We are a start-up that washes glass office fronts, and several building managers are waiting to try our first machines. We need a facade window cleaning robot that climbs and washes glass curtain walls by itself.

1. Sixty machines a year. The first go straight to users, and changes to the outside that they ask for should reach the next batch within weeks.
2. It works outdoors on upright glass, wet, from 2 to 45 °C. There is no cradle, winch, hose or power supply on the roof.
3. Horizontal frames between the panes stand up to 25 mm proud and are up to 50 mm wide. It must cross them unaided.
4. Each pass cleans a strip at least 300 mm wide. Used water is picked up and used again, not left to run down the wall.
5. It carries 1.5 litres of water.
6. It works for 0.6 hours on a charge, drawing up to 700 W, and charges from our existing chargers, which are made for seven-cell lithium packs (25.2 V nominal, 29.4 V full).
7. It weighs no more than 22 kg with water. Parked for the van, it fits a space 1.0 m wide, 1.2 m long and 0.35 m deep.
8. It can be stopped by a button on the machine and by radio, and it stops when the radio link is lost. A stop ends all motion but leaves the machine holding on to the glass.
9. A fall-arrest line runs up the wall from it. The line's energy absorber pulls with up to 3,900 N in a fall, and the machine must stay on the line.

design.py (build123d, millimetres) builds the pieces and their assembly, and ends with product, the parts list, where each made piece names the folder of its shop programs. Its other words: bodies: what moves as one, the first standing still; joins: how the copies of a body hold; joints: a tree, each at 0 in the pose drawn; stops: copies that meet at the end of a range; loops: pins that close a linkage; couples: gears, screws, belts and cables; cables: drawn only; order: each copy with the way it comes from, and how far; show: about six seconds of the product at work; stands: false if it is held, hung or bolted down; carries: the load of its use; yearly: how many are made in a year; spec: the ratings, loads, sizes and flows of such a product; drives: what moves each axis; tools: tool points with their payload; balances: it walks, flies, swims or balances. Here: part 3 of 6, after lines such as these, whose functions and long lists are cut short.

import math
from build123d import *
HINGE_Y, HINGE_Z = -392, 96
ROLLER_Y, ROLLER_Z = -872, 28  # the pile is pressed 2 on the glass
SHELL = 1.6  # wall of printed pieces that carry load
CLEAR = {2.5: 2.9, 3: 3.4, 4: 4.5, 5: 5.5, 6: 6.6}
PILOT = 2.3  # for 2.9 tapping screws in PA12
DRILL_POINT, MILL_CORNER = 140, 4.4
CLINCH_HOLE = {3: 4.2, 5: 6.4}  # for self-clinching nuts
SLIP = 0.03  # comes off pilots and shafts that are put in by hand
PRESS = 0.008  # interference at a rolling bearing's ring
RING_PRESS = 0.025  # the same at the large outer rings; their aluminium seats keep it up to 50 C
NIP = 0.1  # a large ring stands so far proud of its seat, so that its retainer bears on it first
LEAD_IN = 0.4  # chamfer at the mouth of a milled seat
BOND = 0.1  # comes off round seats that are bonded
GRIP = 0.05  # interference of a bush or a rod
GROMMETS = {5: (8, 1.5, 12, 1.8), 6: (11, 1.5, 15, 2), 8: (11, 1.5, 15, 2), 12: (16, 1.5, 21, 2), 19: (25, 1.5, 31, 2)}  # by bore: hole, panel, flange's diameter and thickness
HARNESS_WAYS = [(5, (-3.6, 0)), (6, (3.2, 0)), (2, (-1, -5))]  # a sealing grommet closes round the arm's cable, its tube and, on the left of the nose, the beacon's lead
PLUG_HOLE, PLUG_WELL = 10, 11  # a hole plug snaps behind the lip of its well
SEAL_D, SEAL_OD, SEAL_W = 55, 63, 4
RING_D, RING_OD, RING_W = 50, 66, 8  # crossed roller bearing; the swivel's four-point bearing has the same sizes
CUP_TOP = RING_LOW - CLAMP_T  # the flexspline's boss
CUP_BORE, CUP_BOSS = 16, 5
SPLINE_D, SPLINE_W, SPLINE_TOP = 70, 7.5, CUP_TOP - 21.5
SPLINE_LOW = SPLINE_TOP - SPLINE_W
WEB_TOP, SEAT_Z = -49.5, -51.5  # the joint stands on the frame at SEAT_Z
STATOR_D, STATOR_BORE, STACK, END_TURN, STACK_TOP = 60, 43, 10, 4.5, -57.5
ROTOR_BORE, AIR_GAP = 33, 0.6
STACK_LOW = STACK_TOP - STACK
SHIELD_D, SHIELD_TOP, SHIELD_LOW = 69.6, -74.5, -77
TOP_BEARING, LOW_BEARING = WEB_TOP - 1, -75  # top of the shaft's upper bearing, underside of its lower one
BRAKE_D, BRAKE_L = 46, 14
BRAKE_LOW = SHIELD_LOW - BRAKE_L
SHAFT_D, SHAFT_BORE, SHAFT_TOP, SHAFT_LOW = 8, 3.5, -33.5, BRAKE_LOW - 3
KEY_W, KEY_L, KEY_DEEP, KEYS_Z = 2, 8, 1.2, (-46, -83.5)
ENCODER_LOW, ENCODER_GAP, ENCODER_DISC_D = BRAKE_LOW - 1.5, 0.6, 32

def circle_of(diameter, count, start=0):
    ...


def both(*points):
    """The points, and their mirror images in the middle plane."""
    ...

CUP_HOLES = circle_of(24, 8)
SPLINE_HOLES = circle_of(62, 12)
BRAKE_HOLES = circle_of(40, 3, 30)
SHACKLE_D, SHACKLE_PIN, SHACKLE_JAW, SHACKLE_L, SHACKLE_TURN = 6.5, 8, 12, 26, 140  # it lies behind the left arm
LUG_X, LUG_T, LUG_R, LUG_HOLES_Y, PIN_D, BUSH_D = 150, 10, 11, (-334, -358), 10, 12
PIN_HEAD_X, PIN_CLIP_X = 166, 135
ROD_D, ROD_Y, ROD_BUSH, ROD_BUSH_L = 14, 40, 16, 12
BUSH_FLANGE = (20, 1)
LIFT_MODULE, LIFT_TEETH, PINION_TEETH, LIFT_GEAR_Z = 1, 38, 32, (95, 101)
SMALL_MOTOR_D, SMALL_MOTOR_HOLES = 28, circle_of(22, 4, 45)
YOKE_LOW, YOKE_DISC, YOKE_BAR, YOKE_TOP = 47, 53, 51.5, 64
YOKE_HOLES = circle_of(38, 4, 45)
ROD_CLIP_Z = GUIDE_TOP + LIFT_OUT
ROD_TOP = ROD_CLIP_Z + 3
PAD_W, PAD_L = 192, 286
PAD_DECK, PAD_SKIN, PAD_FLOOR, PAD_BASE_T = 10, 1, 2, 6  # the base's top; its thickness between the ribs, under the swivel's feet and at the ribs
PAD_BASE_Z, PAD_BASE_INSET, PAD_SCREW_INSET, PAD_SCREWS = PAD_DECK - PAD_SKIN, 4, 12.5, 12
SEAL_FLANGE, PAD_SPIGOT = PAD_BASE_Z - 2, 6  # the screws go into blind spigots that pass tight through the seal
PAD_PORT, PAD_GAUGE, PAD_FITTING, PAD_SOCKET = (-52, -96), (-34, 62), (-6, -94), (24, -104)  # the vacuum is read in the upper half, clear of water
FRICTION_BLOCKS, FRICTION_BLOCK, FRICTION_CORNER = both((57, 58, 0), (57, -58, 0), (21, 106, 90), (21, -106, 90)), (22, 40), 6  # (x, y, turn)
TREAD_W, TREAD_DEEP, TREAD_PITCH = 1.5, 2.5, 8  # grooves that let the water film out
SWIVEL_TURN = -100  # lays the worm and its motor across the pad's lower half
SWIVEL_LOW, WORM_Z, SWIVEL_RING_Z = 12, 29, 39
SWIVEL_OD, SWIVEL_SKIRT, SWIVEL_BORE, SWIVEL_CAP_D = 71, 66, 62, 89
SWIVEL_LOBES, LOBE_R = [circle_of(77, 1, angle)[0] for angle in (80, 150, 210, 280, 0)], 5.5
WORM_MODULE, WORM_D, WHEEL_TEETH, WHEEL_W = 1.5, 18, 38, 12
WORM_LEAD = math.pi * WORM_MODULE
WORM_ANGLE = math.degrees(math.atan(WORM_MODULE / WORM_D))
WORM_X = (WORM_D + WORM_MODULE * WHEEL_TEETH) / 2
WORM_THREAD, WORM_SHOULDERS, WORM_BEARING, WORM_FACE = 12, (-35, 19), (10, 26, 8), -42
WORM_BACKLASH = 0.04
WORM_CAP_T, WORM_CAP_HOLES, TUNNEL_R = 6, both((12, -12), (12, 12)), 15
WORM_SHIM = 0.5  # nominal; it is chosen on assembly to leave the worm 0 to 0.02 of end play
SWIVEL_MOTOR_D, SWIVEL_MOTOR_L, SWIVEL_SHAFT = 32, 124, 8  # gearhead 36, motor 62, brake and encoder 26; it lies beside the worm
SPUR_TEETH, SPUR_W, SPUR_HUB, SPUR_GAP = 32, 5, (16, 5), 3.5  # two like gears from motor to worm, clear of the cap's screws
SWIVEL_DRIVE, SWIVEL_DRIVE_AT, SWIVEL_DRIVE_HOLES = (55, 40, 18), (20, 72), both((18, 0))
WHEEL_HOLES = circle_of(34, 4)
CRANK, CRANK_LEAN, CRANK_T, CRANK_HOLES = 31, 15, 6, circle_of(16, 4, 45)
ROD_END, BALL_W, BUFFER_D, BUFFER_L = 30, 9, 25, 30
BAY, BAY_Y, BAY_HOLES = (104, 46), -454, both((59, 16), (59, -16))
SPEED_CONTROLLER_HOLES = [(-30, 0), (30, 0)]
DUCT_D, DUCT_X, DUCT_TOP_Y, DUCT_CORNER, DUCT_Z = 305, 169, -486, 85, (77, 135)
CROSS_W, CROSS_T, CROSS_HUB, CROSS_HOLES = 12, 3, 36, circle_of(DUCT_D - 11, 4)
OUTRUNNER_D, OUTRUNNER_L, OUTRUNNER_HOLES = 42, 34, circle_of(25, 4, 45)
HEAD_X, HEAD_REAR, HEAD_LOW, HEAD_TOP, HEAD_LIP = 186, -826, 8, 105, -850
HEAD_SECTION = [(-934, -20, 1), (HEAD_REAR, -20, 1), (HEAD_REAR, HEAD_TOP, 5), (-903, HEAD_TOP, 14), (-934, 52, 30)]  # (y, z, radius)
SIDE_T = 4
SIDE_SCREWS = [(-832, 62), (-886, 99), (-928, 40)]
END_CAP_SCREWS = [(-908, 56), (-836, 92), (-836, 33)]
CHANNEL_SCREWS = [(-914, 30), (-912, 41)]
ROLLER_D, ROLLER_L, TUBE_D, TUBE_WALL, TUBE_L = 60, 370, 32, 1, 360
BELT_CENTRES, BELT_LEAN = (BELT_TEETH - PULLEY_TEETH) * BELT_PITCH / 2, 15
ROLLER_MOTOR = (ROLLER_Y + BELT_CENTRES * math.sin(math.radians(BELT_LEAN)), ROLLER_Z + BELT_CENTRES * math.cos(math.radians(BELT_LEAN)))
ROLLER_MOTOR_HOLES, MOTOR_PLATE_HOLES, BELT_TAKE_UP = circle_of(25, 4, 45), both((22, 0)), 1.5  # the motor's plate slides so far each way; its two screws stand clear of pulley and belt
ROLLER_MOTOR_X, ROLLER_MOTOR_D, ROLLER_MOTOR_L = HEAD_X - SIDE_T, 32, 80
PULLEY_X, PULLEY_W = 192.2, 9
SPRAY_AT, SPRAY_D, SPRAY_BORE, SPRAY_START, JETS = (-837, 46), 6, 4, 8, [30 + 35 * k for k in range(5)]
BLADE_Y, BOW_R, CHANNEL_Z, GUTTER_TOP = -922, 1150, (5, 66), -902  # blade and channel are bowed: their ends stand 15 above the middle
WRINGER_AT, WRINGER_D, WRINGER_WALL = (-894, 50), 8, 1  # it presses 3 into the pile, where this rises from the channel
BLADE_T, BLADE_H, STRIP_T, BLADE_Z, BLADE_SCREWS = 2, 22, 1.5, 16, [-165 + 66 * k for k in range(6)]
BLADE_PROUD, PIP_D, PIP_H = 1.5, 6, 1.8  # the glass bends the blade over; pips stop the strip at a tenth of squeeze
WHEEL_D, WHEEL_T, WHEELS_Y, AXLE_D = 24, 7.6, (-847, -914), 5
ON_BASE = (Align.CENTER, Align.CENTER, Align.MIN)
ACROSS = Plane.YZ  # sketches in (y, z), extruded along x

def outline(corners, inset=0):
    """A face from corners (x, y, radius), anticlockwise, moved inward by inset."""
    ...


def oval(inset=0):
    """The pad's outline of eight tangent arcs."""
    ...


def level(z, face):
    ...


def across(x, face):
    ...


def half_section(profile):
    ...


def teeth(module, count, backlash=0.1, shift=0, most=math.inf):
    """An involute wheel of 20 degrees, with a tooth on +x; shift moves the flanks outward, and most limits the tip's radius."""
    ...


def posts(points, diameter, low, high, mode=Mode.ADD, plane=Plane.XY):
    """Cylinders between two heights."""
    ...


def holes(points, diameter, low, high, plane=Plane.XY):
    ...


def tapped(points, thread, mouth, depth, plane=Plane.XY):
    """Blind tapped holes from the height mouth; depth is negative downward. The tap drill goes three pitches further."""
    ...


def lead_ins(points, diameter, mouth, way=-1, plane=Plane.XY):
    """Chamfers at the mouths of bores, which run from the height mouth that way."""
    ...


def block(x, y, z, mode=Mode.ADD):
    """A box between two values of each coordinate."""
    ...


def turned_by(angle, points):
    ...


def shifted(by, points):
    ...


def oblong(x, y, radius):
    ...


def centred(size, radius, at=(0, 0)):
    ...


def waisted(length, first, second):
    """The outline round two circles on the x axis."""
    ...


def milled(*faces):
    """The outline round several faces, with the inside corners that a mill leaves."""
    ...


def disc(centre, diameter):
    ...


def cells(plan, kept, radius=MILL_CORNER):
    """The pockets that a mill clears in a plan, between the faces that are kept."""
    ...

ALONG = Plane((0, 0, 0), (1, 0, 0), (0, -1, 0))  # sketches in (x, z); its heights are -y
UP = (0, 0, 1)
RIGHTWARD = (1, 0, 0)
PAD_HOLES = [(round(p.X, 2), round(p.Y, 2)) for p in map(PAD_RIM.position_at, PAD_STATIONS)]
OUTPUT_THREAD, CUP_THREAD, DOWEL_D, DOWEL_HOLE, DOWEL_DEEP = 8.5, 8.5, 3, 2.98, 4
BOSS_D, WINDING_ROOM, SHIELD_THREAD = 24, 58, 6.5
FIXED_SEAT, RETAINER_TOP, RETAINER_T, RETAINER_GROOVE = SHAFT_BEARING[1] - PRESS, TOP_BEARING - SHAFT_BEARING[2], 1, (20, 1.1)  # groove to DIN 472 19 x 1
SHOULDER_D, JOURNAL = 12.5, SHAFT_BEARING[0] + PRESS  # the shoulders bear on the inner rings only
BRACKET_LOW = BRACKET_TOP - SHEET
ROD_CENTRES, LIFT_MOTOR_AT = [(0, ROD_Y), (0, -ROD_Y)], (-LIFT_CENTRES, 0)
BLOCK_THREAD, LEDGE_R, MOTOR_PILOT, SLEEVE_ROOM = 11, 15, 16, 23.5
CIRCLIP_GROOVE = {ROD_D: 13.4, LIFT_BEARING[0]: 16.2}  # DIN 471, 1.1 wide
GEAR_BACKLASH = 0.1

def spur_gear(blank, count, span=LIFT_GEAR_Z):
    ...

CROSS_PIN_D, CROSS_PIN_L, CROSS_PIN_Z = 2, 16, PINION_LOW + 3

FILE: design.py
ROD_HEAD, ROD_PLAY, ROD_BORE, ROD_BORE_LOW = 16, 0.04, 9, YOKE_TOP + 10
GUIDE_ROD = [(0, YOKE_BAR), (ROD_HEAD, YOKE_BAR, 0.3), (ROD_HEAD, YOKE_DISC), (ROD_D + GRIP, YOKE_DISC), (ROD_D + GRIP, YOKE_TOP - 0.5), (ROD_D - ROD_PLAY, YOKE_TOP), (ROD_D - ROD_PLAY, ROD_CLIP_Z - 0.1),
             (CIRCLIP_GROOVE[ROD_D], ROD_CLIP_Z - 0.1), (CIRCLIP_GROOVE[ROD_D], ROD_CLIP_Z + 1), (ROD_D - ROD_PLAY, ROD_CLIP_Z + 1), (ROD_D - ROD_PLAY, ROD_TOP, 0.6),
             (ROD_BORE, ROD_TOP), (ROD_BORE, ROD_BORE_LOW), (0, ROD_BORE_LOW - ROD_BORE / 2 / math.tan(math.radians(DRILL_POINT / 2)))]


def make_guide_rod():
    with BuildPart() as rod:
        revolve(half_section(GUIDE_ROD), Axis.Z)
    return rod.part


YOKE_D, YOKE_PILOT, YOKE_PILOT_LOW, YOKE_BAR_W, YOKE_END_R = SEAL_D, 20, YOKE_LOW - 2, 16, 10.5
SCREW_SPIGOT, SCREW_SPIGOT_LOW = 8, YOKE_TOP - 5
YOKE_PLAN = [(YOKE_BAR_W / 2, 22, 10), (YOKE_END_R, 30, 10), (YOKE_END_R, ROD_Y + YOKE_END_R, YOKE_END_R)]
YOKE_PLAN = both(*YOKE_PLAN) + turned_by(180, both(*YOKE_PLAN))
YOKE_POCKETS, YOKE_FLOOR = [oblong((-5.5, 5.5), (s * 8, s * 29), 4.5) for s in (1, -1)], YOKE_DISC + 0.5  # they hollow the bar


def yoke_waist():
    return milled(outline(YOKE_PLAN), disc((0, 0), YOKE_D))


def make_yoke():
    with BuildPart() as yoke:
        revolve(half_section([(0, YOKE_LOW), (YOKE_D, YOKE_LOW, LEAD_IN), (YOKE_D, YOKE_DISC), (0, YOKE_DISC)]), Axis.Z)  # the swivel's lip seal runs on it
        posts([(0, 0)], YOKE_PILOT - SLIP, YOKE_PILOT_LOW, YOKE_LOW)
        extrude(level(YOKE_BAR, outline(YOKE_PLAN)), YOKE_TOP - YOKE_BAR, UP)
        extrude(level(YOKE_BAR, yoke_waist()), YOKE_DISC - YOKE_BAR, UP)
        extrude([level(YOKE_FLOOR, outline(pocket)) for pocket in YOKE_POCKETS], YOKE_TOP - YOKE_FLOOR, UP, mode=Mode.SUBTRACT)
        holes(ROD_CENTRES, ROD_D, YOKE_BAR, YOKE_TOP)
        holes(ROD_CENTRES, ROD_HEAD + 0.5, YOKE_BAR, YOKE_DISC)
        holes(YOKE_HOLES, CLEAR[5], YOKE_LOW, YOKE_DISC)
        holes([(0, 0)], SCREW_SPIGOT, SCREW_SPIGOT_LOW, YOKE_TOP)
        holes([(0, 0)], CLEAR[4], YOKE_PILOT_LOW, YOKE_TOP)
        holes([(0, 0)], 8, YOKE_PILOT_LOW, YOKE_DISC)
    return yoke.part


# ================================================================ swivel and pad
SWIVEL_TOP = SWIVEL_RING_Z + RING_W
HUB_TOP, HOUSING_TOP, SWIVEL_CAP_TOP, SWIVEL_SEAT = SWIVEL_TOP - NIP, SWIVEL_TOP - 1, SWIVEL_TOP + 1, RING_OD - RING_PRESS
WHEEL_LOW, WHEEL_TOP = WORM_Z - WHEEL_W / 2, WORM_Z + WHEEL_W / 2
WHEEL_WEB, WHEEL_PILOT, STEM_LOW = WHEEL_TOP - 3, 20, SWIVEL_LOW + 5
HUB_FLOOR, HUB_WELLS, HUB_WELL_D = WHEEL_TOP + 2, circle_of(39, 8, 22.5), 6.5  # the wells lighten it between the screws
SWIVEL_HUB = [(0, HUB_FLOOR), (YOKE_PILOT, HUB_FLOOR), (YOKE_PILOT, HUB_TOP, 0.3), (RING_D + PRESS, HUB_TOP, 0.4), (RING_D + PRESS, SWIVEL_RING_Z), (YOKE_D, SWIVEL_RING_Z), (YOKE_D, WHEEL_TOP, 0.4),
              (WHEEL_PILOT - SLIP, WHEEL_TOP), (WHEEL_PILOT - SLIP, WHEEL_WEB, 0.4), (10, WHEEL_WEB), (10, STEM_LOW), (6.05, STEM_LOW), (6.05, STEM_LOW + 1), (0, STEM_LOW + 1)]


def make_swivel_hub():
    with BuildPart() as hub:
        revolve(half_section(SWIVEL_HUB), Axis.Z)
        holes(YOKE_HOLES + WHEEL_HOLES, 5, WHEEL_TOP, SWIVEL_TOP)  # M5
        holes(HUB_WELLS, HUB_WELL_D, HUB_FLOOR, HUB_TOP)
    return hub.part


WHEEL_OD, WHEEL_RIM, WHEEL_THROAT = 61.2, 48, [(-6, 1.2), (-2, 0), (2, 0), (6, 1.2)]  # (height over the worm's axis, how far the teeth rise round the worm)


def make_worm_wheel():
    """A throated bronze wheel: its teeth wrap the worm and bear along lines, with 476 MPa at 63 N m (it endures 520), and 74 MPa at their roots (100)."""
    twist = math.degrees(math.tan(math.radians(WORM_ANGLE)) / (WORM_MODULE * WHEEL_TEETH / 2))
    with BuildPart() as wheel:
        loft([level(WORM_Z + z, teeth(WORM_MODULE, WHEEL_TEETH, GEAR_BACKLASH, rise, WHEEL_OD / 2).rotate(Axis.Z, z * twist)) for z, rise in WHEEL_THROAT], ruled=True)
        holes([(0, 0)], WHEEL_RIM, WHEEL_LOW, WHEEL_WEB)
        holes([(0, 0)], WHEEL_PILOT, WHEEL_LOW, WHEEL_TOP)
        holes(WHEEL_HOLES, CLEAR[5], WHEEL_LOW, WHEEL_TOP)
    return wheel.part


WORM_OD, WORM_ROOT, WORM_NECK = WORM_D + 2 * WORM_MODULE, WORM_D - 2.5 * WORM_MODULE, 13
WORM_ENDS = (WORM_SHOULDERS[0] - WORM_BEARING[2], WORM_SHOULDERS[1] + WORM_BEARING[2])
WORM_JOURNAL, WORM_SEAT = WORM_BEARING[0] + PRESS, WORM_BEARING[1] + 0.015  # the outer rings slide in, and the cap holds them
SPUR_L, SPUR_PIN, SPUR_CENTRES = SPUR_W + SPUR_HUB[1], SPUR_W + SPUR_HUB[1] / 2, LIFT_MODULE * SPUR_TEETH
SPUR_FACE = WORM_FACE - WORM_CAP_T - SPUR_GAP  # along the worm; the gears' hubs point away from the cap
WORM_BORE, WORM_BORE_END = 6, -20  # it is hollow from its idle end
WORM_BLANK = [(0, SPUR_FACE - SPUR_L), (SWIVEL_SHAFT - 0.02, SPUR_FACE - SPUR_L, 0.4), (SWIVEL_SHAFT - 0.02, WORM_ENDS[0]),
              (WORM_JOURNAL, WORM_ENDS[0], 0.4), (WORM_JOURNAL, WORM_SHOULDERS[0]), (WORM_NECK, WORM_SHOULDERS[0]), (WORM_NECK, -WORM_THREAD), (WORM_OD, -WORM_THREAD),
              (WORM_OD, WORM_THREAD), (WORM_NECK, WORM_THREAD), (WORM_NECK, WORM_SHOULDERS[1]), (WORM_JOURNAL, WORM_SHOULDERS[1]), (WORM_JOURNAL, WORM_ENDS[1], 0.4),
              (WORM_BORE, WORM_ENDS[1]), (WORM_BORE, WORM_BORE_END), (0, WORM_BORE_END - WORM_BORE / 2 / math.tan(math.radians(DRILL_POINT / 2)))]
FLANK = math.tan(math.radians(20))
WORM_GROOVE = WORM_LEAD / 2 + WORM_BACKLASH - (WORM_D - WORM_ROOT) * FLANK  # width at the root


def make_worm():
    wide = WORM_GROOVE / 2 + (WORM_OD + 0.6 - WORM_ROOT) / 2 * FLANK
    section = Face(Wire.make_polygon([(WORM_ROOT / 2, 0, -WORM_GROOVE / 2), (WORM_OD / 2 + 0.3, 0, -wide), (WORM_OD / 2 + 0.3, 0, wide), (WORM_ROOT / 2, 0, WORM_GROOVE / 2)]))
    groove = Solid.sweep(section, Edge.make_helix(WORM_LEAD, WORM_LEAD, WORM_D / 2), is_frenet=True)
    with BuildPart() as worm:
        revolve(half_section(WORM_BLANK), Axis.Z)
        for turn in range(-3, 3):
            add(groove.moved(Pos(0, 0, turn * WORM_LEAD)), mode=Mode.SUBTRACT)
        holes([(0, SPUR_FACE - SPUR_PIN)], CROSS_PIN_D, -SWIVEL_SHAFT, SWIVEL_SHAFT, ACROSS)
    return worm.part


SPUR_OD = LIFT_MODULE * (SPUR_TEETH + 2)
SPUR_HOLES, SPUR_HOLE_D = circle_of(20.5, 10, 18), 4  # they lighten the web
SWIVEL_GEAR = [(SWIVEL_SHAFT, 0, 0.3), (SPUR_OD, 0), (SPUR_OD, SPUR_W), (SPUR_HUB[0], SPUR_W), (SPUR_HUB[0], SPUR_L, 0.4), (SWIVEL_SHAFT, SPUR_L)]

def make_swivel_gear():
    """Its flanks bear 580 MPa at the motor's rated torque, and its roots 160 MPa at the peak."""
    with BuildPart() as gear:
        add(spur_gear(SWIVEL_GEAR, SPUR_TEETH, (0, SPUR_W)))
        holes([(0, SPUR_PIN)], CROSS_PIN_D, -SPUR_OD, SPUR_OD, ACROSS)
        holes(SPUR_HOLES, SPUR_HOLE_D, 0, SPUR_W)
    return gear.part


TUNNEL_TOP, TUNNEL_END, SWIVEL_CAP_THREAD, FOOT_THREAD = WORM_Z + TUNNEL_R, WORM_ENDS[1] + 3, 5, 9.5
TUNNEL_PLAN = shifted((WORM_X, 0), [(-TUNNEL_R, WORM_FACE, 0.5), (TUNNEL_R, WORM_FACE, 0.5), (TUNNEL_R, TUNNEL_END, 4), (-TUNNEL_R, TUNNEL_END, 2)])
TUNNEL_LOW, SKIRT_TOP = WORM_Z - TUNNEL_R, SWIVEL_RING_Z - 3
REBATE, REBATE_END, REBATE_R = 4.5, WORM_FACE + 11, 6  # the tunnel's outer corners are milled away behind the cap's screws
EAR_HOLES, EAR_THREAD = shifted((WORM_X, WORM_Z), WORM_CAP_HOLES), 7
KNOCK_OUT = 21  # the far bearing is backed, and pushed out, through this hole
SENSOR_NOTCH = (-8, -20)  # x of the notch for the sensor's cable


def swivel_plan(ring, lobes=SWIVEL_LOBES[:4], tunnel=True):
    ribs = [waisted(math.hypot(x, y), LOBE_R, LOBE_R).rotate(Axis.Z, math.degrees(math.atan2(y, x))) for x, y in lobes]
    return milled(disc((0, 0), ring), *ribs, *[outline(TUNNEL_PLAN)] * tunnel)


def make_swivel_housing():
    with BuildPart() as housing:
        extrude(level(SWIVEL_LOW, swivel_plan(SWIVEL_SKIRT, tunnel=False)), TUNNEL_LOW - SWIVEL_LOW, UP)
        extrude(level(TUNNEL_LOW, swivel_plan(SWIVEL_SKIRT)), SKIRT_TOP - TUNNEL_LOW, UP)
        extrude(level(SKIRT_TOP, swivel_plan(SWIVEL_OD)), TUNNEL_TOP - SKIRT_TOP, UP)
        extrude(level(TUNNEL_TOP, swivel_plan(SWIVEL_OD, SWIVEL_LOBES, False)), HOUSING_TOP - TUNNEL_TOP, UP)
        rebate = outline(shifted((WORM_X + TUNNEL_R - REBATE, 0), oblong((0, 2 * REBATE_R), (REBATE_END, TUNNEL_END + REBATE_R), REBATE_R)))
        extrude([level(z, rebate) for z in (TUNNEL_LOW, TUNNEL_TOP - REBATE)], REBATE, UP, mode=Mode.SUBTRACT)
        holes([(0, 0)], SWIVEL_BORE, SWIVEL_LOW, SWIVEL_TOP)
        holes([(0, 0)], SWIVEL_SEAT, SWIVEL_RING_Z, HOUSING_TOP)
        lead_ins([(0, 0)], SWIVEL_SEAT, HOUSING_TOP)
        holes([(WORM_X, WORM_Z)], WORM_SEAT, -WORM_ENDS[1], -WORM_FACE, ALONG)
        holes([(WORM_X, WORM_Z)], KNOCK_OUT, -TUNNEL_END, -WORM_FACE, ALONG)
        lead_ins([(WORM_X, WORM_Z)], WORM_SEAT, -WORM_FACE, plane=ALONG)
        tapped(EAR_HOLES, 3, -WORM_FACE, -EAR_THREAD, ALONG)
        tapped(SWIVEL_LOBES, 3, HOUSING_TOP, -SWIVEL_CAP_THREAD)
        tapped(SWIVEL_LOBES[:4], 5, SWIVEL_LOW, FOOT_THREAD)
        block(SENSOR_NOTCH, (-20, -40), (SWIVEL_LOW, SWIVEL_LOW + 4), Mode.SUBTRACT)
    return housing.part


SWIVEL_MOTOR_AT = (SPUR_CENTRES, 0)
WORM_CAP_END, WORM_CAP_SIDE = SWIVEL_MOTOR_D / 2, TUNNEL_R + 0.5
WORM_CAP_PLAN = [(-WORM_CAP_END, -WORM_CAP_SIDE, 4), (SPUR_CENTRES + WORM_CAP_END, -WORM_CAP_SIDE, TUNNEL_R), (SPUR_CENTRES + WORM_CAP_END, WORM_CAP_SIDE, TUNNEL_R), (-WORM_CAP_END, WORM_CAP_SIDE, 4)]
WORM_CAP_RECESS = WORM_CAP_T - WORM_FACE + WORM_ENDS[0] - WORM_SHIM  # height above the face toward the gears
SWIVEL_MOTOR_SCREWS = shifted(SWIVEL_MOTOR_AT, SMALL_MOTOR_HOLES)


def make_worm_cap():
    """It carries the motor, is centred by the worm's outer bearing and takes its thrust through the shim."""
    with BuildPart() as worm_cap:
        extrude(outline(WORM_CAP_PLAN), WORM_CAP_T, UP)
        holes([(0, 0), SWIVEL_MOTOR_AT], MOTOR_PILOT, 0, WORM_CAP_T)
        holes([(0, 0)], WORM_BEARING[1] + SLIP, WORM_CAP_RECESS, WORM_CAP_T)
        holes(WORM_CAP_HOLES + SWIVEL_MOTOR_SCREWS, CLEAR[3], 0, WORM_CAP_T)
    return worm_cap.part


SWIVEL_CAP = [(SEAL_OD, SWIVEL_TOP + SEAL_W, 0.4), (SEAL_OD + 5, SWIVEL_TOP + SEAL_W, 0.4), (SEAL_OD + 5, SWIVEL_CAP_TOP), (SWIVEL_CAP_D, SWIVEL_CAP_TOP, 0.4), (SWIVEL_CAP_D, HOUSING_TOP + NIP),
              (RING_OD + 0.1, HOUSING_TOP + NIP), (RING_OD + 0.1, SWIVEL_TOP), (SEAL_OD, SWIVEL_TOP)]


def make_swivel_cap():
    """It is centred by the bearing's outer ring, clamps it and carries the lip seal."""
    with BuildPart() as ring:
        revolve(half_section(SWIVEL_CAP), Axis.Z)
        holes(SWIVEL_LOBES, CLEAR[3], HOUSING_TOP, SWIVEL_CAP_TOP)
    return ring.part


# The pad's base floats on four shoulder screws, between the ankle above and a washer below: 2.5 of rubber in each gap of 2.
ANKLE_T, ANKLE_GAP, FOOT_D, FOOT_HEAD = 2.5, SWIVEL_LOW - PAD_DECK, 8, 14


def make_ankle():
    with BuildPart() as ankle:
        extrude(milled(disc((0, 0), SWIVEL_BORE + 6), *(disc(lobe, FOOT_HEAD) for lobe in SWIVEL_LOBES[:4])), ANKLE_T, UP)
        holes([(0, 0)], SWIVEL_BORE, 0, ANKLE_T)
        holes(SWIVEL_LOBES[:4], FOOT_D + 0.3, 0, ANKLE_T)
    return ankle.part


def make_ankle_washer():
    with BuildPart() as washer:
        Cylinder(FOOT_HEAD / 2, ANKLE_T, align=ON_BASE)
        holes([(0, 0)], FOOT_D - 0.4, 0, ANKLE_T)
    return washer.part


PAD_FEET, PORT_D, PORT_TURN, PORT_SEAL = turned_by(SWIVEL_TURN, SWIVEL_LOBES[:4]), 10, -35, (10.7, 16, 1.5)
SEAL_INSET, SEAL_RING_T, SEAL_RING_INSET = 19, 1.5, 9.3
# The thin flared lip is drawn free. Some 15 N lay it flat, so it closes on a pane that lies 2.4 degrees off across the pad, or 1.5 along it;
# the thick root above its waist stands the vacuum. The base presses the bead and its flange by a quarter.
LIP_PROUD, LIP_FLARE, BEAD, BEAD_H = 7, 3, (16.6, 17.8), 0.6
SEAL_OUTSIDE = [(-LIP_PROUD, -LIP_FLARE), (0.6 - LIP_PROUD, -LIP_FLARE), (-2.6, 2.8), (1.5, 7.2), (SEAL_FLANGE, PAD_BASE_INSET), (PAD_BASE_Z, PAD_BASE_INSET)]  # (height, inset)
SEAL_INSIDE = [(-LIP_PROUD, 1 - LIP_FLARE), (-3.4, 3.8), (1.3, 9), (SEAL_FLANGE, 9)]


# Under the skin, a frame of ribs carries the vacuum's 65 kPa and the swivel's feet to the friction blocks that stand round it.
PAD_RIBS, PAD_FRAME_END, PAD_FRAME_KNEE, PAD_FRAME_BELLY, PAD_CORNER = (4, 2), (45, 94), 36, 52, 8.5  # the middle cell has the thicker ribs
PAD_FRAME = [(PAD_FRAME_END[0], PAD_FRAME_KNEE, 20), (*PAD_FRAME_END, 10)]
PAD_FRAME = both(*((x, -y, r) for x, y, r in PAD_FRAME[::-1]), (PAD_FRAME_BELLY, 0, 60), *PAD_FRAME)
PAD_MIDDLE_CELL, PAD_RECESS = 89, oblong((-29, 27), (-42, 21), 14)  # the recess lies between the feet


def pad_cells():
    """The middle cell of the frame, and those at its ends."""
    band = lambda length: outline(centred((PAD_W, length), 0))
    middle = cells(outline(PAD_FRAME, PAD_RIBS[0]), band(PAD_L) - band(PAD_MIDDLE_CELL), PAD_CORNER)
    return middle + cells(outline(PAD_FRAME, PAD_RIBS[1]), band(PAD_MIDDLE_CELL + 2 * PAD_RIBS[0]), PAD_CORNER)


PAD_BASE_HOLES = [(PAD_SPIGOT + 0.8, PAD_HOLES), (FOOT_D + 0.3, PAD_FEET), (PORT_D + 0.3, [PAD_PORT, PAD_GAUGE]), (3.2, shifted(SWIVEL_DRIVE_AT, SWIVEL_DRIVE_HOLES))]


def make_pad_base():
    low, (middle, *ends) = PAD_DECK - PAD_BASE_T, pad_cells()
    with BuildPart() as base:
        extrude(level(PAD_BASE_Z, oval(PAD_BASE_INSET)), PAD_SKIN, UP)
        extrude(level(low, outline(PAD_FRAME)), PAD_BASE_T, UP)
        extrude(level(low, middle), PAD_BASE_T - PAD_FLOOR, UP, mode=Mode.SUBTRACT)
        extrude([level(low, cell) for cell in (*ends, outline(PAD_RECESS))], PAD_BASE_T - PAD_SKIN, UP, mode=Mode.SUBTRACT)
        for diameter, points in PAD_BASE_HOLES:
            holes(points, diameter, low, PAD_DECK)
    return base.part


def seal_bead():
    return Solid.extrude(level(PAD_BASE_Z, Face(oval(BEAD[0]).outer_wire(), [oval(BEAD[1]).outer_wire()])), (0, 0, BEAD_H))


def make_pad_seal():
    with BuildPart() as seal:
        loft([level(z, oval(inset)) for z, inset in SEAL_OUTSIDE], ruled=True)
        loft([level(z, oval(inset)) for z, inset in SEAL_INSIDE], ruled=True, mode=Mode.SUBTRACT)
        extrude(oval(SEAL_INSET), PAD_BASE_Z, UP, mode=Mode.SUBTRACT)
        holes(PAD_HOLES, PAD_SPIGOT - 0.6, 0, PAD_BASE_Z)
        add(seal_bead())
    return seal.part


def make_seal_ring():
    with BuildPart() as ring:
        extrude(oval(SEAL_RING_INSET), SEAL_RING_T, UP)
        extrude(oval(SEAL_INSET), SEAL_RING_T, UP, mode=Mode.SUBTRACT)
        holes(PAD_HOLES, 3.2, 0, SEAL_RING_T)
    return ring.part


def make_friction_block():
    with BuildPart() as pad:
        extrude(outline(centred(FRICTION_BLOCK, FRICTION_CORNER)), PAD_BASE_Z, UP)
        with BuildSketch():
            Rectangle(TREAD_W, FRICTION_BLOCK[1])
            with GridLocations(0, TREAD_PITCH, 1, 4):
                Rectangle(FRICTION_BLOCK[0], TREAD_W)
        extrude(amount=TREAD_DEEP, mode=Mode.SUBTRACT)
    return pad.part


# ================================================================ tail hinge and propeller mount
LUG_FRONT, LUG_LOW, LUG_THREAD = LUG_HOLES_Y[0] + 7, HINGE_Z - LUG_R, 9.5
LUG_PLAN = [(HINGE_Y - LUG_R, LUG_LOW, LUG_R), (LUG_FRONT, LUG_LOW, 5), (LUG_FRONT, BRACKET_LOW, 1), (HINGE_Y + 16, BRACKET_LOW, 4), (HINGE_Y + 6, HINGE_Z + LUG_R, 8), (HINGE_Y - LUG_R, HINGE_Z + LUG_R, LUG_R)]


def make_hinge_lug():
    with BuildPart() as lug:
        extrude(across(-LUG_T / 2, outline(LUG_PLAN)), LUG_T, RIGHTWARD)
        holes([(HINGE_Y, HINGE_Z)], BUSH_D, -LUG_T, LUG_T, ACROSS)
        tapped([(0, y) for y in LUG_HOLES_Y], 5, BRACKET_LOW, -LUG_THREAD)
    return lug.part


PIN_BORE, PIN_L = 6, PIN_HEAD_X - PIN_CLIP_X  # its length is taken to the far side of the groove
HINGE_PIN = [(0, 3), (14, 3, 0.5), (14, 0), (PIN_D - SLIP, 0), (PIN_D - SLIP, 1.05 - PIN_L - 0.1), (8, 1.05 - PIN_L - 0.1), (8, -PIN_L - 0.1), (PIN_D - SLIP, -PIN_L - 0.1), (PIN_D - SLIP, -PIN_L - 3, 0.8),  # groove for DIN 6799 8
             (PIN_BORE, -PIN_L - 3), (PIN_BORE, -1), (0, PIN_BORE / 2 / math.tan(math.radians(DRILL_POINT / 2)) - 1)]


def make_hinge_pin():
    with BuildPart() as pin:
        revolve(half_section(HINGE_PIN), Axis.Z)
    return pin.part


SERVO_PILOT, CRANK_ENDS = 8, (13, 8)


def make_crank():
    with BuildPart() as crank:
        extrude(waisted(CRANK, *CRANK_ENDS), CRANK_T, UP)
        holes([(0, 0)], SERVO_PILOT + 0.2, 0, CRANK_T)
        holes(CRANK_HOLES, CLEAR[3], 0, CRANK_T)
        holes([(CRANK, 0)], 6.1, 0, CRANK_T)
    return crank.part


CUP_FLOOR, CUP_INSIDE, CUP_OUTSIDE, CUP_WASHER = 2, 26, 29, 1.5
CUP_CLIP_Z, CUP_GROOVE = BUFFER_L + CUP_WASHER, (27.2, 1.3)  # DIN 472 26 x 1.2
CUP_MOUTH = CUP_CLIP_Z + CUP_GROOVE[1] + 1.7
LINK_CUP = [(CLEAR[6], -CUP_FLOOR), (CUP_OUTSIDE, -CUP_FLOOR, 0.4), (CUP_OUTSIDE, CUP_MOUTH), (CUP_INSIDE, CUP_MOUTH, 0.4), (CUP_INSIDE, 0), (CLEAR[6], 0)]


def make_link_cup():
    """The buffer in it is only ever pressed: when the link pulls, washer, circlip and cup take the load."""
    with BuildPart() as cup:
        revolve(half_section(LINK_CUP), Axis.Z)
        holes([(0, 0)], CUP_GROOVE[0], CUP_CLIP_Z, CUP_CLIP_Z + CUP_GROOVE[1])
    return cup.part


CROSS_ARM = [(CROSS_W / 2, -CROSS_HUB / 2 + 2, 6), (CROSS_HUB / 2 - 2, -CROSS_W / 2, 6), (DUCT_D / 2 - 0.5, -CROSS_W / 2, 2), (DUCT_D / 2 - 0.5, CROSS_W / 2, 2)]
CROSS_PLAN = [corner for turn in range(0, 360, 90) for corner in turned_by(turn, CROSS_ARM)]
OUTRUNNER_TURN = 45  # puts the motor's screws under the cross's arms


def make_motor_cross():
    with BuildPart() as cross:
        extrude(outline(CROSS_PLAN), CROSS_T, UP)
        holes(CROSS_HOLES + turned_by(OUTRUNNER_TURN, OUTRUNNER_HOLES), CLEAR[3], 0, CROSS_T)
        holes([(0, 0)], 9, 0, CROSS_T)
    return cross.part


BAY_T = 1


def make_bay_plate():
    with BuildPart() as plate:
        extrude(outline(centred((BAY[0] + 26, BAY[1] + 6), 6)), BAY_T, UP)
        holes(BAY_HOLES, 3.2, 0, BAY_T)
        holes(SPEED_CONTROLLER_HOLES, CLEAR[3], 0, BAY_T)
    return plate.part


# ================================================================ cleaning head
ROLLER_BEARING, BEARING_FLANGE, ROLLER_MOTOR_PILOT = (8, 22, 7), (25, 1.5), 16  # F608, its flange against the plate's inner face
ROLLER_SEAT = ROLLER_BEARING[1] - 0.012
SIDE_PLAN = [(y, max(z, HEAD_LOW - 1), 4 if z < 0 else r) for y, z, r in HEAD_SECTION]
SIDE_TAPPED = [(3, END_CAP_SCREWS), (4, [(y, WHEEL_D / 2) for y in WHEELS_Y])]
SIDE_HOLES = [(3.2, SIDE_SCREWS + CHANNEL_SCREWS), (SPRAY_D + BOND, [SPRAY_AT]), (WRINGER_D + BOND, [WRINGER_AT])]
SIDE_WINDOWS = [[(-921, 62, 3), (-872, 59, 3), (-886, 80, 6), (-887, 94, 3), (-900, 96, 4)]]
SIDE_SLOTS = [(CLEAR[3], shifted(ROLLER_MOTOR, turned_by(-BELT_LEAN, MOTOR_PLATE_HOLES))), (ROLLER_MOTOR_D, [ROLLER_MOTOR])]


def make_side_plate():
    with BuildPart() as plate:
        extrude(outline(SIDE_PLAN), SIDE_T, UP)
        extrude([outline(window) for window in SIDE_WINDOWS], SIDE_T, UP, mode=Mode.SUBTRACT)
        holes([(ROLLER_Y, ROLLER_Z)], ROLLER_SEAT, 0, SIDE_T)
        for diameter, points in SIDE_HOLES + SIDE_TAPPED:
            holes(points, diameter, 0, SIDE_T)
        with BuildSketch():
            for width, points in SIDE_SLOTS:
                with Locations(points):
                    SlotCenterToCenter(2 * BELT_TAKE_UP, width, rotation=90 - BELT_LEAN)
        extrude(amount=SIDE_T, mode=Mode.SUBTRACT)
    return plate.part


def make_motor_plate():
    with BuildPart() as plate:
        extrude([waisted(MOTOR_PLATE_HOLES[0][0], ROLLER_MOTOR_D / 2 + 1, 5).rotate(Axis.Z, turn) for turn in (0, 180)], SIDE_T, UP)
        holes([(0, 0)], ROLLER_MOTOR_PILOT + 0.2, 0, SIDE_T)
        holes(ROLLER_MOTOR_HOLES, CLEAR[3], 0, SIDE_T)
        holes(MOTOR_PLATE_HOLES, 3, 0, SIDE_T)  # M3
    return plate.part


def make_roller_tube():
    with BuildPart() as tube:
        posts([(0, 0)], TUBE_D, -TUBE_L / 2, TUBE_L / 2)
        holes([(0, 0)], TUBE_D - 2 * TUBE_WALL, -TUBE_L / 2, TUBE_L / 2)
    return tube.part


HUB_PLUG, HUB_SHOULDER, HUB_END = TUBE_D - 2 * TUBE_WALL - BOND, HEAD_X - BEARING_FLANGE[1] - TUBE_L / 2, PULLEY_X + PULLEY_W - TUBE_L / 2
HUB_FLAT = (3.5, PULLEY_X - TUBE_L / 2)  # from the axis, and where it starts
ROLLER_HUB = [(0, -2), (24, -2), (24, -12), (HUB_PLUG, -12, 0.6), (HUB_PLUG, 0), (TUBE_D, 0), (TUBE_D, 1.5), (11.5, 1.5), (11.5, HUB_SHOULDER), (ROLLER_BEARING[0] + PRESS, HUB_SHOULDER),
              (ROLLER_BEARING[0] + PRESS, HUB_SHOULDER + ROLLER_BEARING[2]), (ROLLER_BEARING[0] - 0.02, HUB_SHOULDER + ROLLER_BEARING[2] + 0.5), (ROLLER_BEARING[0] - 0.02, HUB_END, 0.4), (0, HUB_END)]


def make_roller_hub():
    with BuildPart() as hub:
        revolve(half_section(ROLLER_HUB), Axis.Z)
        block((HUB_FLAT[0], 5), (-5, 5), (HUB_FLAT[1], HUB_END), Mode.SUBTRACT)
    return hub.part


ROLLER_FLOAT, IDLER_JOURNAL = 2, ROLLER_BEARING[0] - 0.02  # the far end slides in its bearing, as the printed hood grows and shrinks
IDLER_HUB = [*ROLLER_HUB[:8], (11.5, HUB_SHOULDER - ROLLER_FLOAT), (IDLER_JOURNAL, HUB_SHOULDER - ROLLER_FLOAT), (IDLER_JOURNAL, HUB_SHOULDER + ROLLER_BEARING[2] + ROLLER_FLOAT, 0.4), (0, HUB_SHOULDER + ROLLER_BEARING[2] + ROLLER_FLOAT)]


def make_idler_hub():
    with BuildPart() as hub:
        revolve(half_section(IDLER_HUB), Axis.Z)
    return hub.part


JET_D, SPRAY_END = 0.8, HEAD_X + SIDE_T


def make_spray_tube():
    with BuildPart() as tube:
        posts([(0, 0)], SPRAY_D, SPRAY_START, SPRAY_END)
        holes([(0, 0)], SPRAY_BORE, SPRAY_START, SPRAY_END)
        holes([(0, z) for z in JETS], JET_D, 0, SPRAY_D, ACROSS)
    return tube.part


def make_wringer():
    with BuildPart() as tube:
        posts([(0, 0)], WRINGER_D, -SPRAY_END, SPRAY_END)
        holes([(0, 0)], WRINGER_D - 2 * WRINGER_WALL, -SPRAY_END, SPRAY_END)
    return tube.part


# The channel is a gutter under the whole roller. Its bow leads all water to the middle, and through a strainer into the sump, at whose floor the pump draws.
# Water on the blade runs over into it when it stands 7 deep on the trailing lip, which is then still 8 below the lip's ends.
BOW_CENTRE, BOW_HALF, GUTTER_FLOOR = (0, BLADE_Y + BOW_R), math.degrees((HEAD_X - 1) / BOW_R), BLADE_Y + SHELL
SUMP, SUMP_Z, SUMP_LOW, STRAINER = (60, 16), 33, -932, (62, 18, 2)  # the hood's lowest wall backs the sump against the blade's drag
SUCTION_AT, SUCTION_KNEE, SUCTION_D, PLUG_LENGTH = (-913, 52), (SUMP_LOW + SHELL + 2.1, 45), 4, 6
CARTRIDGE_D, CARTRIDGE_L, CARTRIDGE_TOP = 9.5, 12, CHANNEL_Z[1]
BLADE_SEATS = [Pos(BOW_CENTRE) * Rot(0, 0, math.degrees(along / BOW_R)) * Pos(0, -BOW_R, BLADE_Z) * Rot(90, 0, 0) for along in BLADE_SCREWS]


def bowed(near, far, low, high, half=BOW_HALF):
    """A band along the blade, between two distances below the channel's underside."""
    arc = lambda depth: [shifted(BOW_CENTRE, turned_by(angle, [(0, -BOW_R - depth)]))[0] for angle in (-half, 0, half)]
    inner, outer = arc(near), arc(far)
    rim = Wire([Edge.make_three_point_arc(*outer), Edge.make_line(outer[2], inner[2]), Edge.make_three_point_arc(*inner[::-1]), Edge.make_line(inner[0], outer[0])])
    return Solid.extrude(level(low, Face(rim)), (0, 0, high - low))


def make_suction_channel():
    (low, high), wide, back = CHANNEL_Z, BOW_HALF + 1, BLADE_H + 1
    slant = Vector(0, *SUCTION_KNEE) - Vector(0, *SUCTION_AT)
    lying = lambda size, y: outline(centred(size, 3, (0, SUMP_Z))).moved(ALONG.offset(-y).location)
    with BuildPart() as channel:
        add([bowed(-SHELL, 0, low, high, wide), bowed(BLADE_Y - GUTTER_TOP - 1, 0, high - SHELL, high, wide), bowed(0, BLADE_Y - SUMP_LOW - 1, back, back + 2, wide)])  # floor, far wall, keel
        block((-HEAD_X, HEAD_X), (SUMP_LOW, GUTTER_TOP), CHANNEL_Z, Mode.INTERSECT)
        block((-SUMP[0] / 2 - 3, SUMP[0] / 2 + 3), (SUMP_LOW, BLADE_Y + 1), (back, SUCTION_KNEE[1] - 1))
        extrude(across(-4, outline([(SUMP_LOW, 43, 0), (SUCTION_AT[0], 47, 0), (SUCTION_AT[0], high - 1, 0), (BLADE_Y, high - 1, 0), (SUMP_LOW, 48, 0)])), 8, RIGHTWARD)
        posts([(0, SUCTION_AT[0])], CARTRIDGE_D + 4, SUCTION_AT[1] - 4, CARTRIDGE_TOP)
        for s in (1, -1):
            extrude(across(s * HEAD_X, outline(oblong((-918, -907), (back + 1, CHANNEL_SCREWS[1][1] + 5), 1))), 12, (-s, 0, 0))
            holes(CHANNEL_SCREWS, PILOT, s * (HEAD_X - 10), s * HEAD_X, ACROSS)
        for seat in map(Plane, BLADE_SEATS):
            posts([(0, 0)], PIP_D + 1, -7.7, -1, plane=seat)
            posts([(0, 0)], PIP_D, -1, PIP_H, plane=seat)
            holes([(0, 0)], PILOT, -6.7, PIP_H, seat)
        extrude(lying(SUMP, SUMP_LOW + SHELL), 12, (0, 1, 0), mode=Mode.SUBTRACT)
        extrude(lying(STRAINER, GUTTER_FLOOR - STRAINER[2]), 4, (0, 1, 0), mode=Mode.SUBTRACT)
        holes([(0, SUCTION_AT[0])], CARTRIDGE_D, CARTRIDGE_TOP - CARTRIDGE_L, CARTRIDGE_TOP)
        holes([(0, SUCTION_AT[0])], SUCTION_D + 0.6, SUCTION_AT[1] - 2.4, CARTRIDGE_TOP)
        holes([(0, 0)], SUCTION_D, 0, slant.length, Plane((0, *SUCTION_AT), RIGHTWARD, slant))
        block((-2.3, 2.3), (SUMP_LOW + SHELL, SUCTION_KNEE[0] + 1.5), (SUMP_Z, SUCTION_KNEE[1] + 2.2), Mode.SUBTRACT)  # the mouth
    return channel.part


def strip(low, near, thickness, hole):
    with BuildPart() as piece:
        add(bowed(near, near + thickness, low, BLADE_H))
        for seat in BLADE_SEATS:
            holes([(0, 0)], hole, -1, near + thickness + 1, Plane(seat))
    return piece.part


def make_blade():
    return strip(-BLADE_PROUD, 0, BLADE_T, PIP_D + 0.3)


STRIP_LOW, STRIP_HOLE = 2 * BLADE_Z - BLADE_H, 3.4


def make_blade_strip():
    return strip(STRIP_LOW, PIP_H, STRIP_T, STRIP_HOLE)


def make_strainer():
    with BuildPart() as strainer:
        extrude(outline(centred(STRAINER, 3), -0.15), STRAINER[2], UP)
        with BuildSketch():
            with GridLocations(14.5, 0, 4, 1):
                RectangleRounded(13, SUMP[1] - 2, 1.5)
        extrude(amount=STRAINER[2], mode=Mode.SUBTRACT)
    return strainer.part


WHEEL = [(AXLE_D + 0.1, 0), (WHEEL_D, 0, 1), (WHEEL_D, WHEEL_T, 1), (AXLE_D + 0.1, WHEEL_T)]


def make_wheel():
    with BuildPart() as wheel:
        revolve(half_section(WHEEL), Axis.Z)
    return wheel.part


# ================================================================ standard parts
def turned(profile):
    with BuildPart() as part:
        revolve(half_section(profile), Axis.Z)
    return part.part


def make_ring(bore, outside, width):
    return turned([(bore, 0), (outside, 0), (outside, width), (bore, width)])


def make_disc_magnet(diameter, thickness):
    return turned([(0, 0), (diameter, 0, 0.2), (diameter, thickness, 0.2), (0, thickness)])


def hexagon(flats, z=0):
    return level(z, Face(Wire.make_polygon(circle_of(flats / math.cos(math.pi / 6), 6))))


CAP_HEAD = {2.5: (4.5, 2), 3: (5.5, 2.5), 4: (7, 3), 5: (8.5, 4), 6: (10, 5)}  # diameter, key
BUTTON_HEAD = {2.5: (4.7, 1.3, 1.5), 3: (5.7, 1.65, 2), 4: (7.6, 2.2, 2.5), 5: (9.5, 2.75, 3)}  # diameter, height, key


def make_cap_screw(d, length):
    head, key = CAP_HEAD[d]
    with BuildPart() as screw:
        revolve(half_section([(0, d), (head, d, 0.1 * d), (head, 0), (d, 0), (d, -length, 0.12 * d), (0, -length)]), Axis.Z)
        extrude(hexagon(key, d), 0.55 * d, (0, 0, -1), mode=Mode.SUBTRACT)
    return screw.part


def make_button_screw(d, length):
    head, high, key = BUTTON_HEAD[d]
    with BuildPart() as screw:
        revolve(half_section([(0, high), (key * 1.25, high), (head * 0.9, high * 0.42), (head, high * 0.15), (head, 0), (d, 0), (d, -length, 0.12 * d), (0, -length)]), Axis.Z)
        extrude(hexagon(key, high), 0.6 * high, (0, 0, -1), mode=Mode.SUBTRACT)
    return screw.part


def make_tapping_screw(length):
    with BuildPart() as screw:
        revolve(half_section([(0, 2.4), (3.6, 2.4), (5.5, 1.4), (5.5, 0), (2.9, 0), (2.9, 2.3 - length), (0.6, -length), (0, -length)]), Axis.Z)
        block((-1.4, 1.4), (-0.35, 0.35), (1.1, 2.4), Mode.SUBTRACT)
        block((-0.35, 0.35), (-1.4, 1.4), (1.1, 2.4), Mode.SUBTRACT)
    return screw.part


def make_set_screw(d, length):
    with BuildPart() as screw:
        revolve(half_section([(0, 0), (d, 0), (d, -length, 0.12 * d), (0, -length)]), Axis.Z)
        extrude(hexagon(d / 2), d / 2, (0, 0, -1), mode=Mode.SUBTRACT)
    return screw.part


def make_nut(d, flats, high, collar=0):
    with BuildPart() as nut:
        extrude(hexagon(flats), high, UP)
        if collar:
            posts([(0, 0)], 0.94 * flats, high, high + collar)
        holes([(0, 0)], d, 0, high + collar)
    return nut.part


def make_standoff(d, flats, length, stud):
    with BuildPart() as standoff:
        extrude(hexagon(flats), length, UP)
        posts([(0, 0)], d, -stud, 0)
        holes([(0, 0)], d, length - min(8, length - 1), length)
    return standoff.part


def make_clinch_nut(d, body, high):
    return turned([(d, high), (body, high), (body, 0), (CLINCH_HOLE[d], 0), (CLINCH_HOLE[d], -0.9), (d, -0.9)])


def make_insert(d, length):
    return turned([(d, 0), (d + 1, 0), (d + 1, -length), (d, -length)])


def make_dowel():
    return turned([(0, 0), (DOWEL_D, 0, 0.3), (DOWEL_D, 2 * DOWEL_DEEP, 0.3), (0, 2 * DOWEL_DEEP)])


def make_key():
    with BuildPart() as key:
        with BuildSketch(ACROSS.offset(SHAFT_D / 2 - KEY_DEEP)):
            SlotOverall(KEY_L, KEY_W, rotation=90)
        extrude(amount=KEY_W)
    return key.part


def make_circlip(shaft):
    inner, lug = CIRCLIP_GROOVE[shaft] / 2, 2.1 + shaft / 10
    with BuildPart() as clip:
        posts([(0, 0.4)], 2 * inner + 3.5, 0, 1)
        block((-5, 5), (-inner - lug, -inner / 2), (0, 1))
        posts([(0, 0)], 2 * (inner + lug), 0, 1, Mode.INTERSECT)
        holes([(0, 0)], 2 * inner, 0, 1)
        block((-1.6, 1.6), (0, -20), (0, 1), Mode.SUBTRACT)
        holes(both((3.3, 1 - inner - lug * 0.65)), 1.7, 0, 1)
    return clip.part


def make_bore_circlip():
    with BuildPart() as clip:
        posts([(0, 0)], CUP_GROOVE[0], 0, 1.2)
        holes([(0, -0.5)], CUP_GROOVE[0] - 4.6, 0, 1.2)
        block((-6, 6), (-12, -9), (0, 1.2))
        block((-2.5, 2.5), (0, -20), (0, 1.2), Mode.SUBTRACT)
        holes(both((4.2, -10.8)), 2, 0, 1.2)
    return clip.part


def make_bearing_circlip():
    """Its lugs point outward, so that it clears the shaft's shoulder."""
    with BuildPart() as clip:
        add(make_ring(15.4, RETAINER_GROOVE[0], RETAINER_T))
        block((-2.5, 2.5), (0, -20), (0, RETAINER_T), Mode.SUBTRACT)
        holes(both((3.9, -7.7)), 1, 0, RETAINER_T)
    return clip.part


def make_e_clip():
    with BuildPart() as clip:
        add(make_ring(8, 16, 1))
        extrude(outline([(0, -3.3, 0), (3, -3.3, 0), (9, -4.5, 0), (9, 4.5, 0), (3, 3.3, 0), (0, 3.3, 0)]), 1, UP, mode=Mode.SUBTRACT)
    return clip.part


def make_inner_ring(bore, outside, width):
    land = bore + 0.32 * (outside - bore)
    return turned([(bore, 0), (land, 0), (land, width / 2 - 0.6), (land - 0.6, width / 2), (land, width / 2 + 0.6), (land, width), (bore, width)])


def make_outer_ring(bore, outside, width):
    inside = bore + 0.32 * (outside - bore) + 0.1
    return turned([(inside, 0.3), (outside - 0.32 * (outside - bore), 0.3), (outside - 0.32 * (outside - bore), 0), (outside, 0, 0.2), (outside, width, 0.2),
                   (outside - 0.32 * (outside - bore), width), (outside - 0.32 * (outside - bore), width - 0.3), (inside, width - 0.3),
                   (inside, width / 2 + 0.6), (inside - 0.6, width / 2), (inside, width / 2 - 0.6)])


def make_flanged_bush(pin):
    return turned([(pin + 0.05, 1, 0.3), (18, 1), (18, 0), (BUSH_D + GRIP, 0), (BUSH_D + GRIP, -9, 0.4), (pin + 0.05, -9)])


SHACKLE_OUT = SHACKLE_JAW / 2 + SHACKLE_D


def make_shackle():
    """Its pin runs along z, and the bow points along +x."""
    mid = (SHACKLE_JAW + SHACKLE_D) / 2
    with BuildPart() as shackle:
        with BuildLine(Plane.XZ):
            Line((0, mid), (SHACKLE_L, mid))
            ThreePointArc((SHACKLE_L, mid), (SHACKLE_L + mid, 0), (SHACKLE_L, -mid))
            Line((SHACKLE_L, -mid), (0, -mid))
        sweep(across(0, disc((0, mid), SHACKLE_D - 0.2)))
        for s in (1, -1):
            posts([(0, 0)], 2 * SHACKLE_PIN, s * SHACKLE_JAW / 2, s * SHACKLE_OUT)
        holes([(0, 0)], SHACKLE_PIN, -SHACKLE_OUT, 0)
        holes([(0, 0)], SHACKLE_PIN + 0.4, 0, SHACKLE_OUT)
    return shackle.part


def make_shackle_pin():
    with BuildPart() as pin:
        revolve(half_section([(0, -SHACKLE_OUT), (SHACKLE_PIN, -SHACKLE_OUT, 0.6), (SHACKLE_PIN, SHACKLE_OUT), (12, SHACKLE_OUT), (12, SHACKLE_OUT + 2), (0, SHACKLE_OUT + 2)]), Axis.Z)
        extrude(across(-2, outline(oblong((-5, 5), (SHACKLE_OUT, SHACKLE_OUT + 11), 2))), 4, RIGHTWARD)
        holes([(0, SHACKLE_OUT + 7)], 3, -2, 2, ACROSS)  # for its locking wire
    return pin.part


def make_rod_bush():
    (flange, thick), bore = BUSH_FLANGE, ROD_D + 0.02
    return turned([(bore, thick, 0.3), (flange, thick), (flange, 0), (ROD_BUSH + GRIP, 0), (ROD_BUSH + GRIP, thick - ROD_BUSH_L, 0.4), (bore, thick - ROD_BUSH_L)])


def make_flanged_outer_ring():
    with BuildPart() as ring:
        add([make_outer_ring(*ROLLER_BEARING), make_ring(ROLLER_BEARING[1] - 1, *BEARING_FLANGE)])
    return ring.part


def make_grommet(bore):
    hole, panel, flange, thick = GROMMETS[bore]
    return turned([(bore, thick), (flange, thick, 0.7), (flange, 0), (hole, 0), (hole, -panel), (flange, -panel), (flange, -panel - thick, 0.7), (bore, -panel - thick)])

def make_sealing_grommet(ways):
    _, panel, _, thick = GROMMETS[12]
    with BuildPart() as grommet:
        add(make_grommet(12))
        posts([(0, 0)], 12, -panel - thick, thick)
        for diameter, centre in HARNESS_WAYS[:ways]:
            holes([centre], diameter, -panel - thick, thick)
    return grommet.part


def make_hole_plug():
    with BuildPart() as plug:
        revolve(half_section([(0, 1.5), (13, 1.5, 0.5), (13, 0), (PLUG_HOLE - 0.1, 0), (PLUG_HOLE - 0.1, -0.4), (PLUG_HOLE + 0.6, -3.8), (PLUG_HOLE - 1.1, -9), (7.8, -9), (7.8, 0), (0, 0)]), Axis.Z)
        block((-0.7, 0.7), (-6, 6), (-9, -0.8), Mode.SUBTRACT)
        block((-6, 6), (-0.7, 0.7), (-9, -0.8), Mode.SUBTRACT)
    return plug.part


def make_rubber_plug():
    return turned([(0, 0), (SPRAY_BORE + 0.5, 0), (SPRAY_BORE + 0.5, -PLUG_LENGTH, 0.6), (0, -PLUG_LENGTH)])


CLIP_REACH, HARNESS_D, CLIP_BAND, TUBE_OD = 14, 12, 1.2, 6
CLIP_RISE = HARNESS_D / 2 + CLIP_BAND


def make_p_clip():
    """The screw is at the origin, and the harness runs along x."""
    with BuildPart() as clip:
        posts([(-CLIP_REACH, CLIP_RISE)], 2 * CLIP_RISE - 0.05, -5, 5, plane=ACROSS)
        extrude(outline(oblong((-5, 5), (-CLIP_REACH, 5), 1)), 2 * CLIP_BAND, UP)
        holes([(-CLIP_REACH, CLIP_RISE)], HARNESS_D, -5, 5, ACROSS)
        holes([(0, 0)], CLEAR[3], 0, 2 * CLIP_BAND)
    return clip.part


# ================================================================ bought units of a rotary joint
def keyway(low, high):
    block((0, SHAFT_D / 2 + 1), (-KEY_W / 2, KEY_W / 2), (low, high), Mode.SUBTRACT)


def make_circular_spline():
    with BuildPart() as spline:
        revolve(half_section([(51.6, SPLINE_TOP), (SPLINE_D - 0.02, SPLINE_TOP, 0.3), (SPLINE_D - 0.02, SPLINE_LOW, 0.3), (51.6, SPLINE_LOW)]), Axis.Z)
        holes(SPLINE_HOLES, CLEAR[3], SPLINE_LOW, SPLINE_TOP)
    return spline.part


def make_flexspline():
    with BuildPart() as cup:
        revolve(half_section([(CUP_BORE, CUP_TOP), (32, CUP_TOP), (32, CUP_TOP - 0.5), (51, CUP_TOP - 0.5, 1), (51, SPLINE_LOW), (49.6, SPLINE_LOW), (49.6, CUP_TOP - 1.2, 0.7), (33, CUP_TOP - 1.2),
                              (33, CUP_TOP - CUP_BOSS), (CUP_BORE, CUP_TOP - CUP_BOSS)]), Axis.Z)
        holes(CUP_HOLES, CLEAR[5], CUP_TOP - CUP_BOSS, CUP_TOP)
    return cup.part


def make_wave_generator():
    with BuildPart() as generator:
        revolve(half_section([(SHAFT_D, SPLINE_TOP), (49.3, SPLINE_TOP, 0.4), (49.3, SPLINE_LOW + 0.5), (21, SPLINE_LOW + 0.5), (21, WEB_TOP + 0.5), (SHOULDER_D, WEB_TOP + 0.5), (SHOULDER_D, TOP_BEARING), (SHAFT_D, TOP_BEARING)]), Axis.Z)
        keyway(TOP_BEARING, SPLINE_TOP)
    return generator.part


def make_stator():
    inner, outer = STATOR_BORE + 1.5, WINDING_ROOM - 1
    return turned([(STATOR_BORE, STACK_TOP), (inner, STACK_TOP), (inner, STACK_TOP + END_TURN, 1.5), (outer, STACK_TOP + END_TURN, 1.5), (outer, STACK_TOP), (STATOR_D - 0.05, STACK_TOP),
                   (STATOR_D - 0.05, STACK_LOW), (outer, STACK_LOW), (outer, STACK_LOW - END_TURN, 1.5), (inner, STACK_LOW - END_TURN, 1.5), (inner, STACK_LOW), (STATOR_BORE, STACK_LOW)])


def make_rotor():
    return turned([(ROTOR_BORE, STACK_TOP), (STATOR_BORE - 2 * AIR_GAP, STACK_TOP), (STATOR_BORE - 2 * AIR_GAP, STACK_LOW), (ROTOR_BORE, STACK_LOW)])


BRAKE_DISC = (SHIELD_LOW - 2, SHIELD_LOW - 4)


def make_brake_body():
    with BuildPart() as brake:
        revolve(half_section([(14, SHIELD_LOW), (BRAKE_D, SHIELD_LOW), (BRAKE_D, BRAKE_LOW, 0.4), (14, BRAKE_LOW), (14, BRAKE_DISC[1] - 0.1), (35, BRAKE_DISC[1] - 0.1), (35, BRAKE_DISC[0] + 0.1), (14, BRAKE_DISC[0] + 0.1)]), Axis.Z)
        holes(BRAKE_HOLES, CLEAR[2.5], BRAKE_LOW, SHIELD_LOW)
    return brake.part


def make_brake_disc():
    with BuildPart() as lining:
        revolve(half_section([(SHAFT_D, BRAKE_DISC[0]), (34, BRAKE_DISC[0]), (34, BRAKE_DISC[1]), (13, BRAKE_DISC[1]), (13, BRAKE_LOW + 2), (SHAFT_D, BRAKE_LOW + 2)]), Axis.Z)
        keyway(BRAKE_LOW, SHIELD_LOW)
    return lining.part


def make_motor_encoder():
    with BuildPart() as encoder:
        revolve(half_section([(14, BRAKE_LOW), (BRAKE_D, BRAKE_LOW), (BRAKE_D, ENCODER_LOW), (14, ENCODER_LOW)]), Axis.Z)
        holes(BRAKE_HOLES, CLEAR[2.5], ENCODER_LOW, BRAKE_LOW)
    return encoder.part


def make_motor_encoder_disc():
    bore, face = SHAFT_D - 0.12, ENCODER_LOW - ENCODER_GAP
    return turned([(bore, BRAKE_LOW + 1.5, 0.3), (12, BRAKE_LOW + 1.5), (12, face), (ENCODER_DISC_D, face), (ENCODER_DISC_D, SHAFT_LOW), (bore, SHAFT_LOW)])


def make_o_ring(bore, cord):
    with BuildPart() as ring:
        Torus((bore + cord) / 2, cord / 2)
    return ring.part


def make_lip_seal():
    return turned([(SEAL_OD + 0.2, 0), (SEAL_OD + 0.2, -SEAL_W, 0.4), (SEAL_OD - 2, -SEAL_W), (SEAL_OD - 2, -1.2), (SEAL_D + 2.5, -1.2), (SEAL_D + 2, -3.4), (SEAL_D, -3), (SEAL_D + 1, 0)])


# ================================================================ bought drives of lift, swivel, tail and head
def flat_shaft(diameter, low, high, flat_from):
    with BuildPart() as shaft:
        posts([(0, 0)], diameter - 0.02, low, high)
        block((diameter / 2 - 0.5, diameter), (-diameter, diameter), (flat_from, high), Mode.SUBTRACT)
    return shaft.part
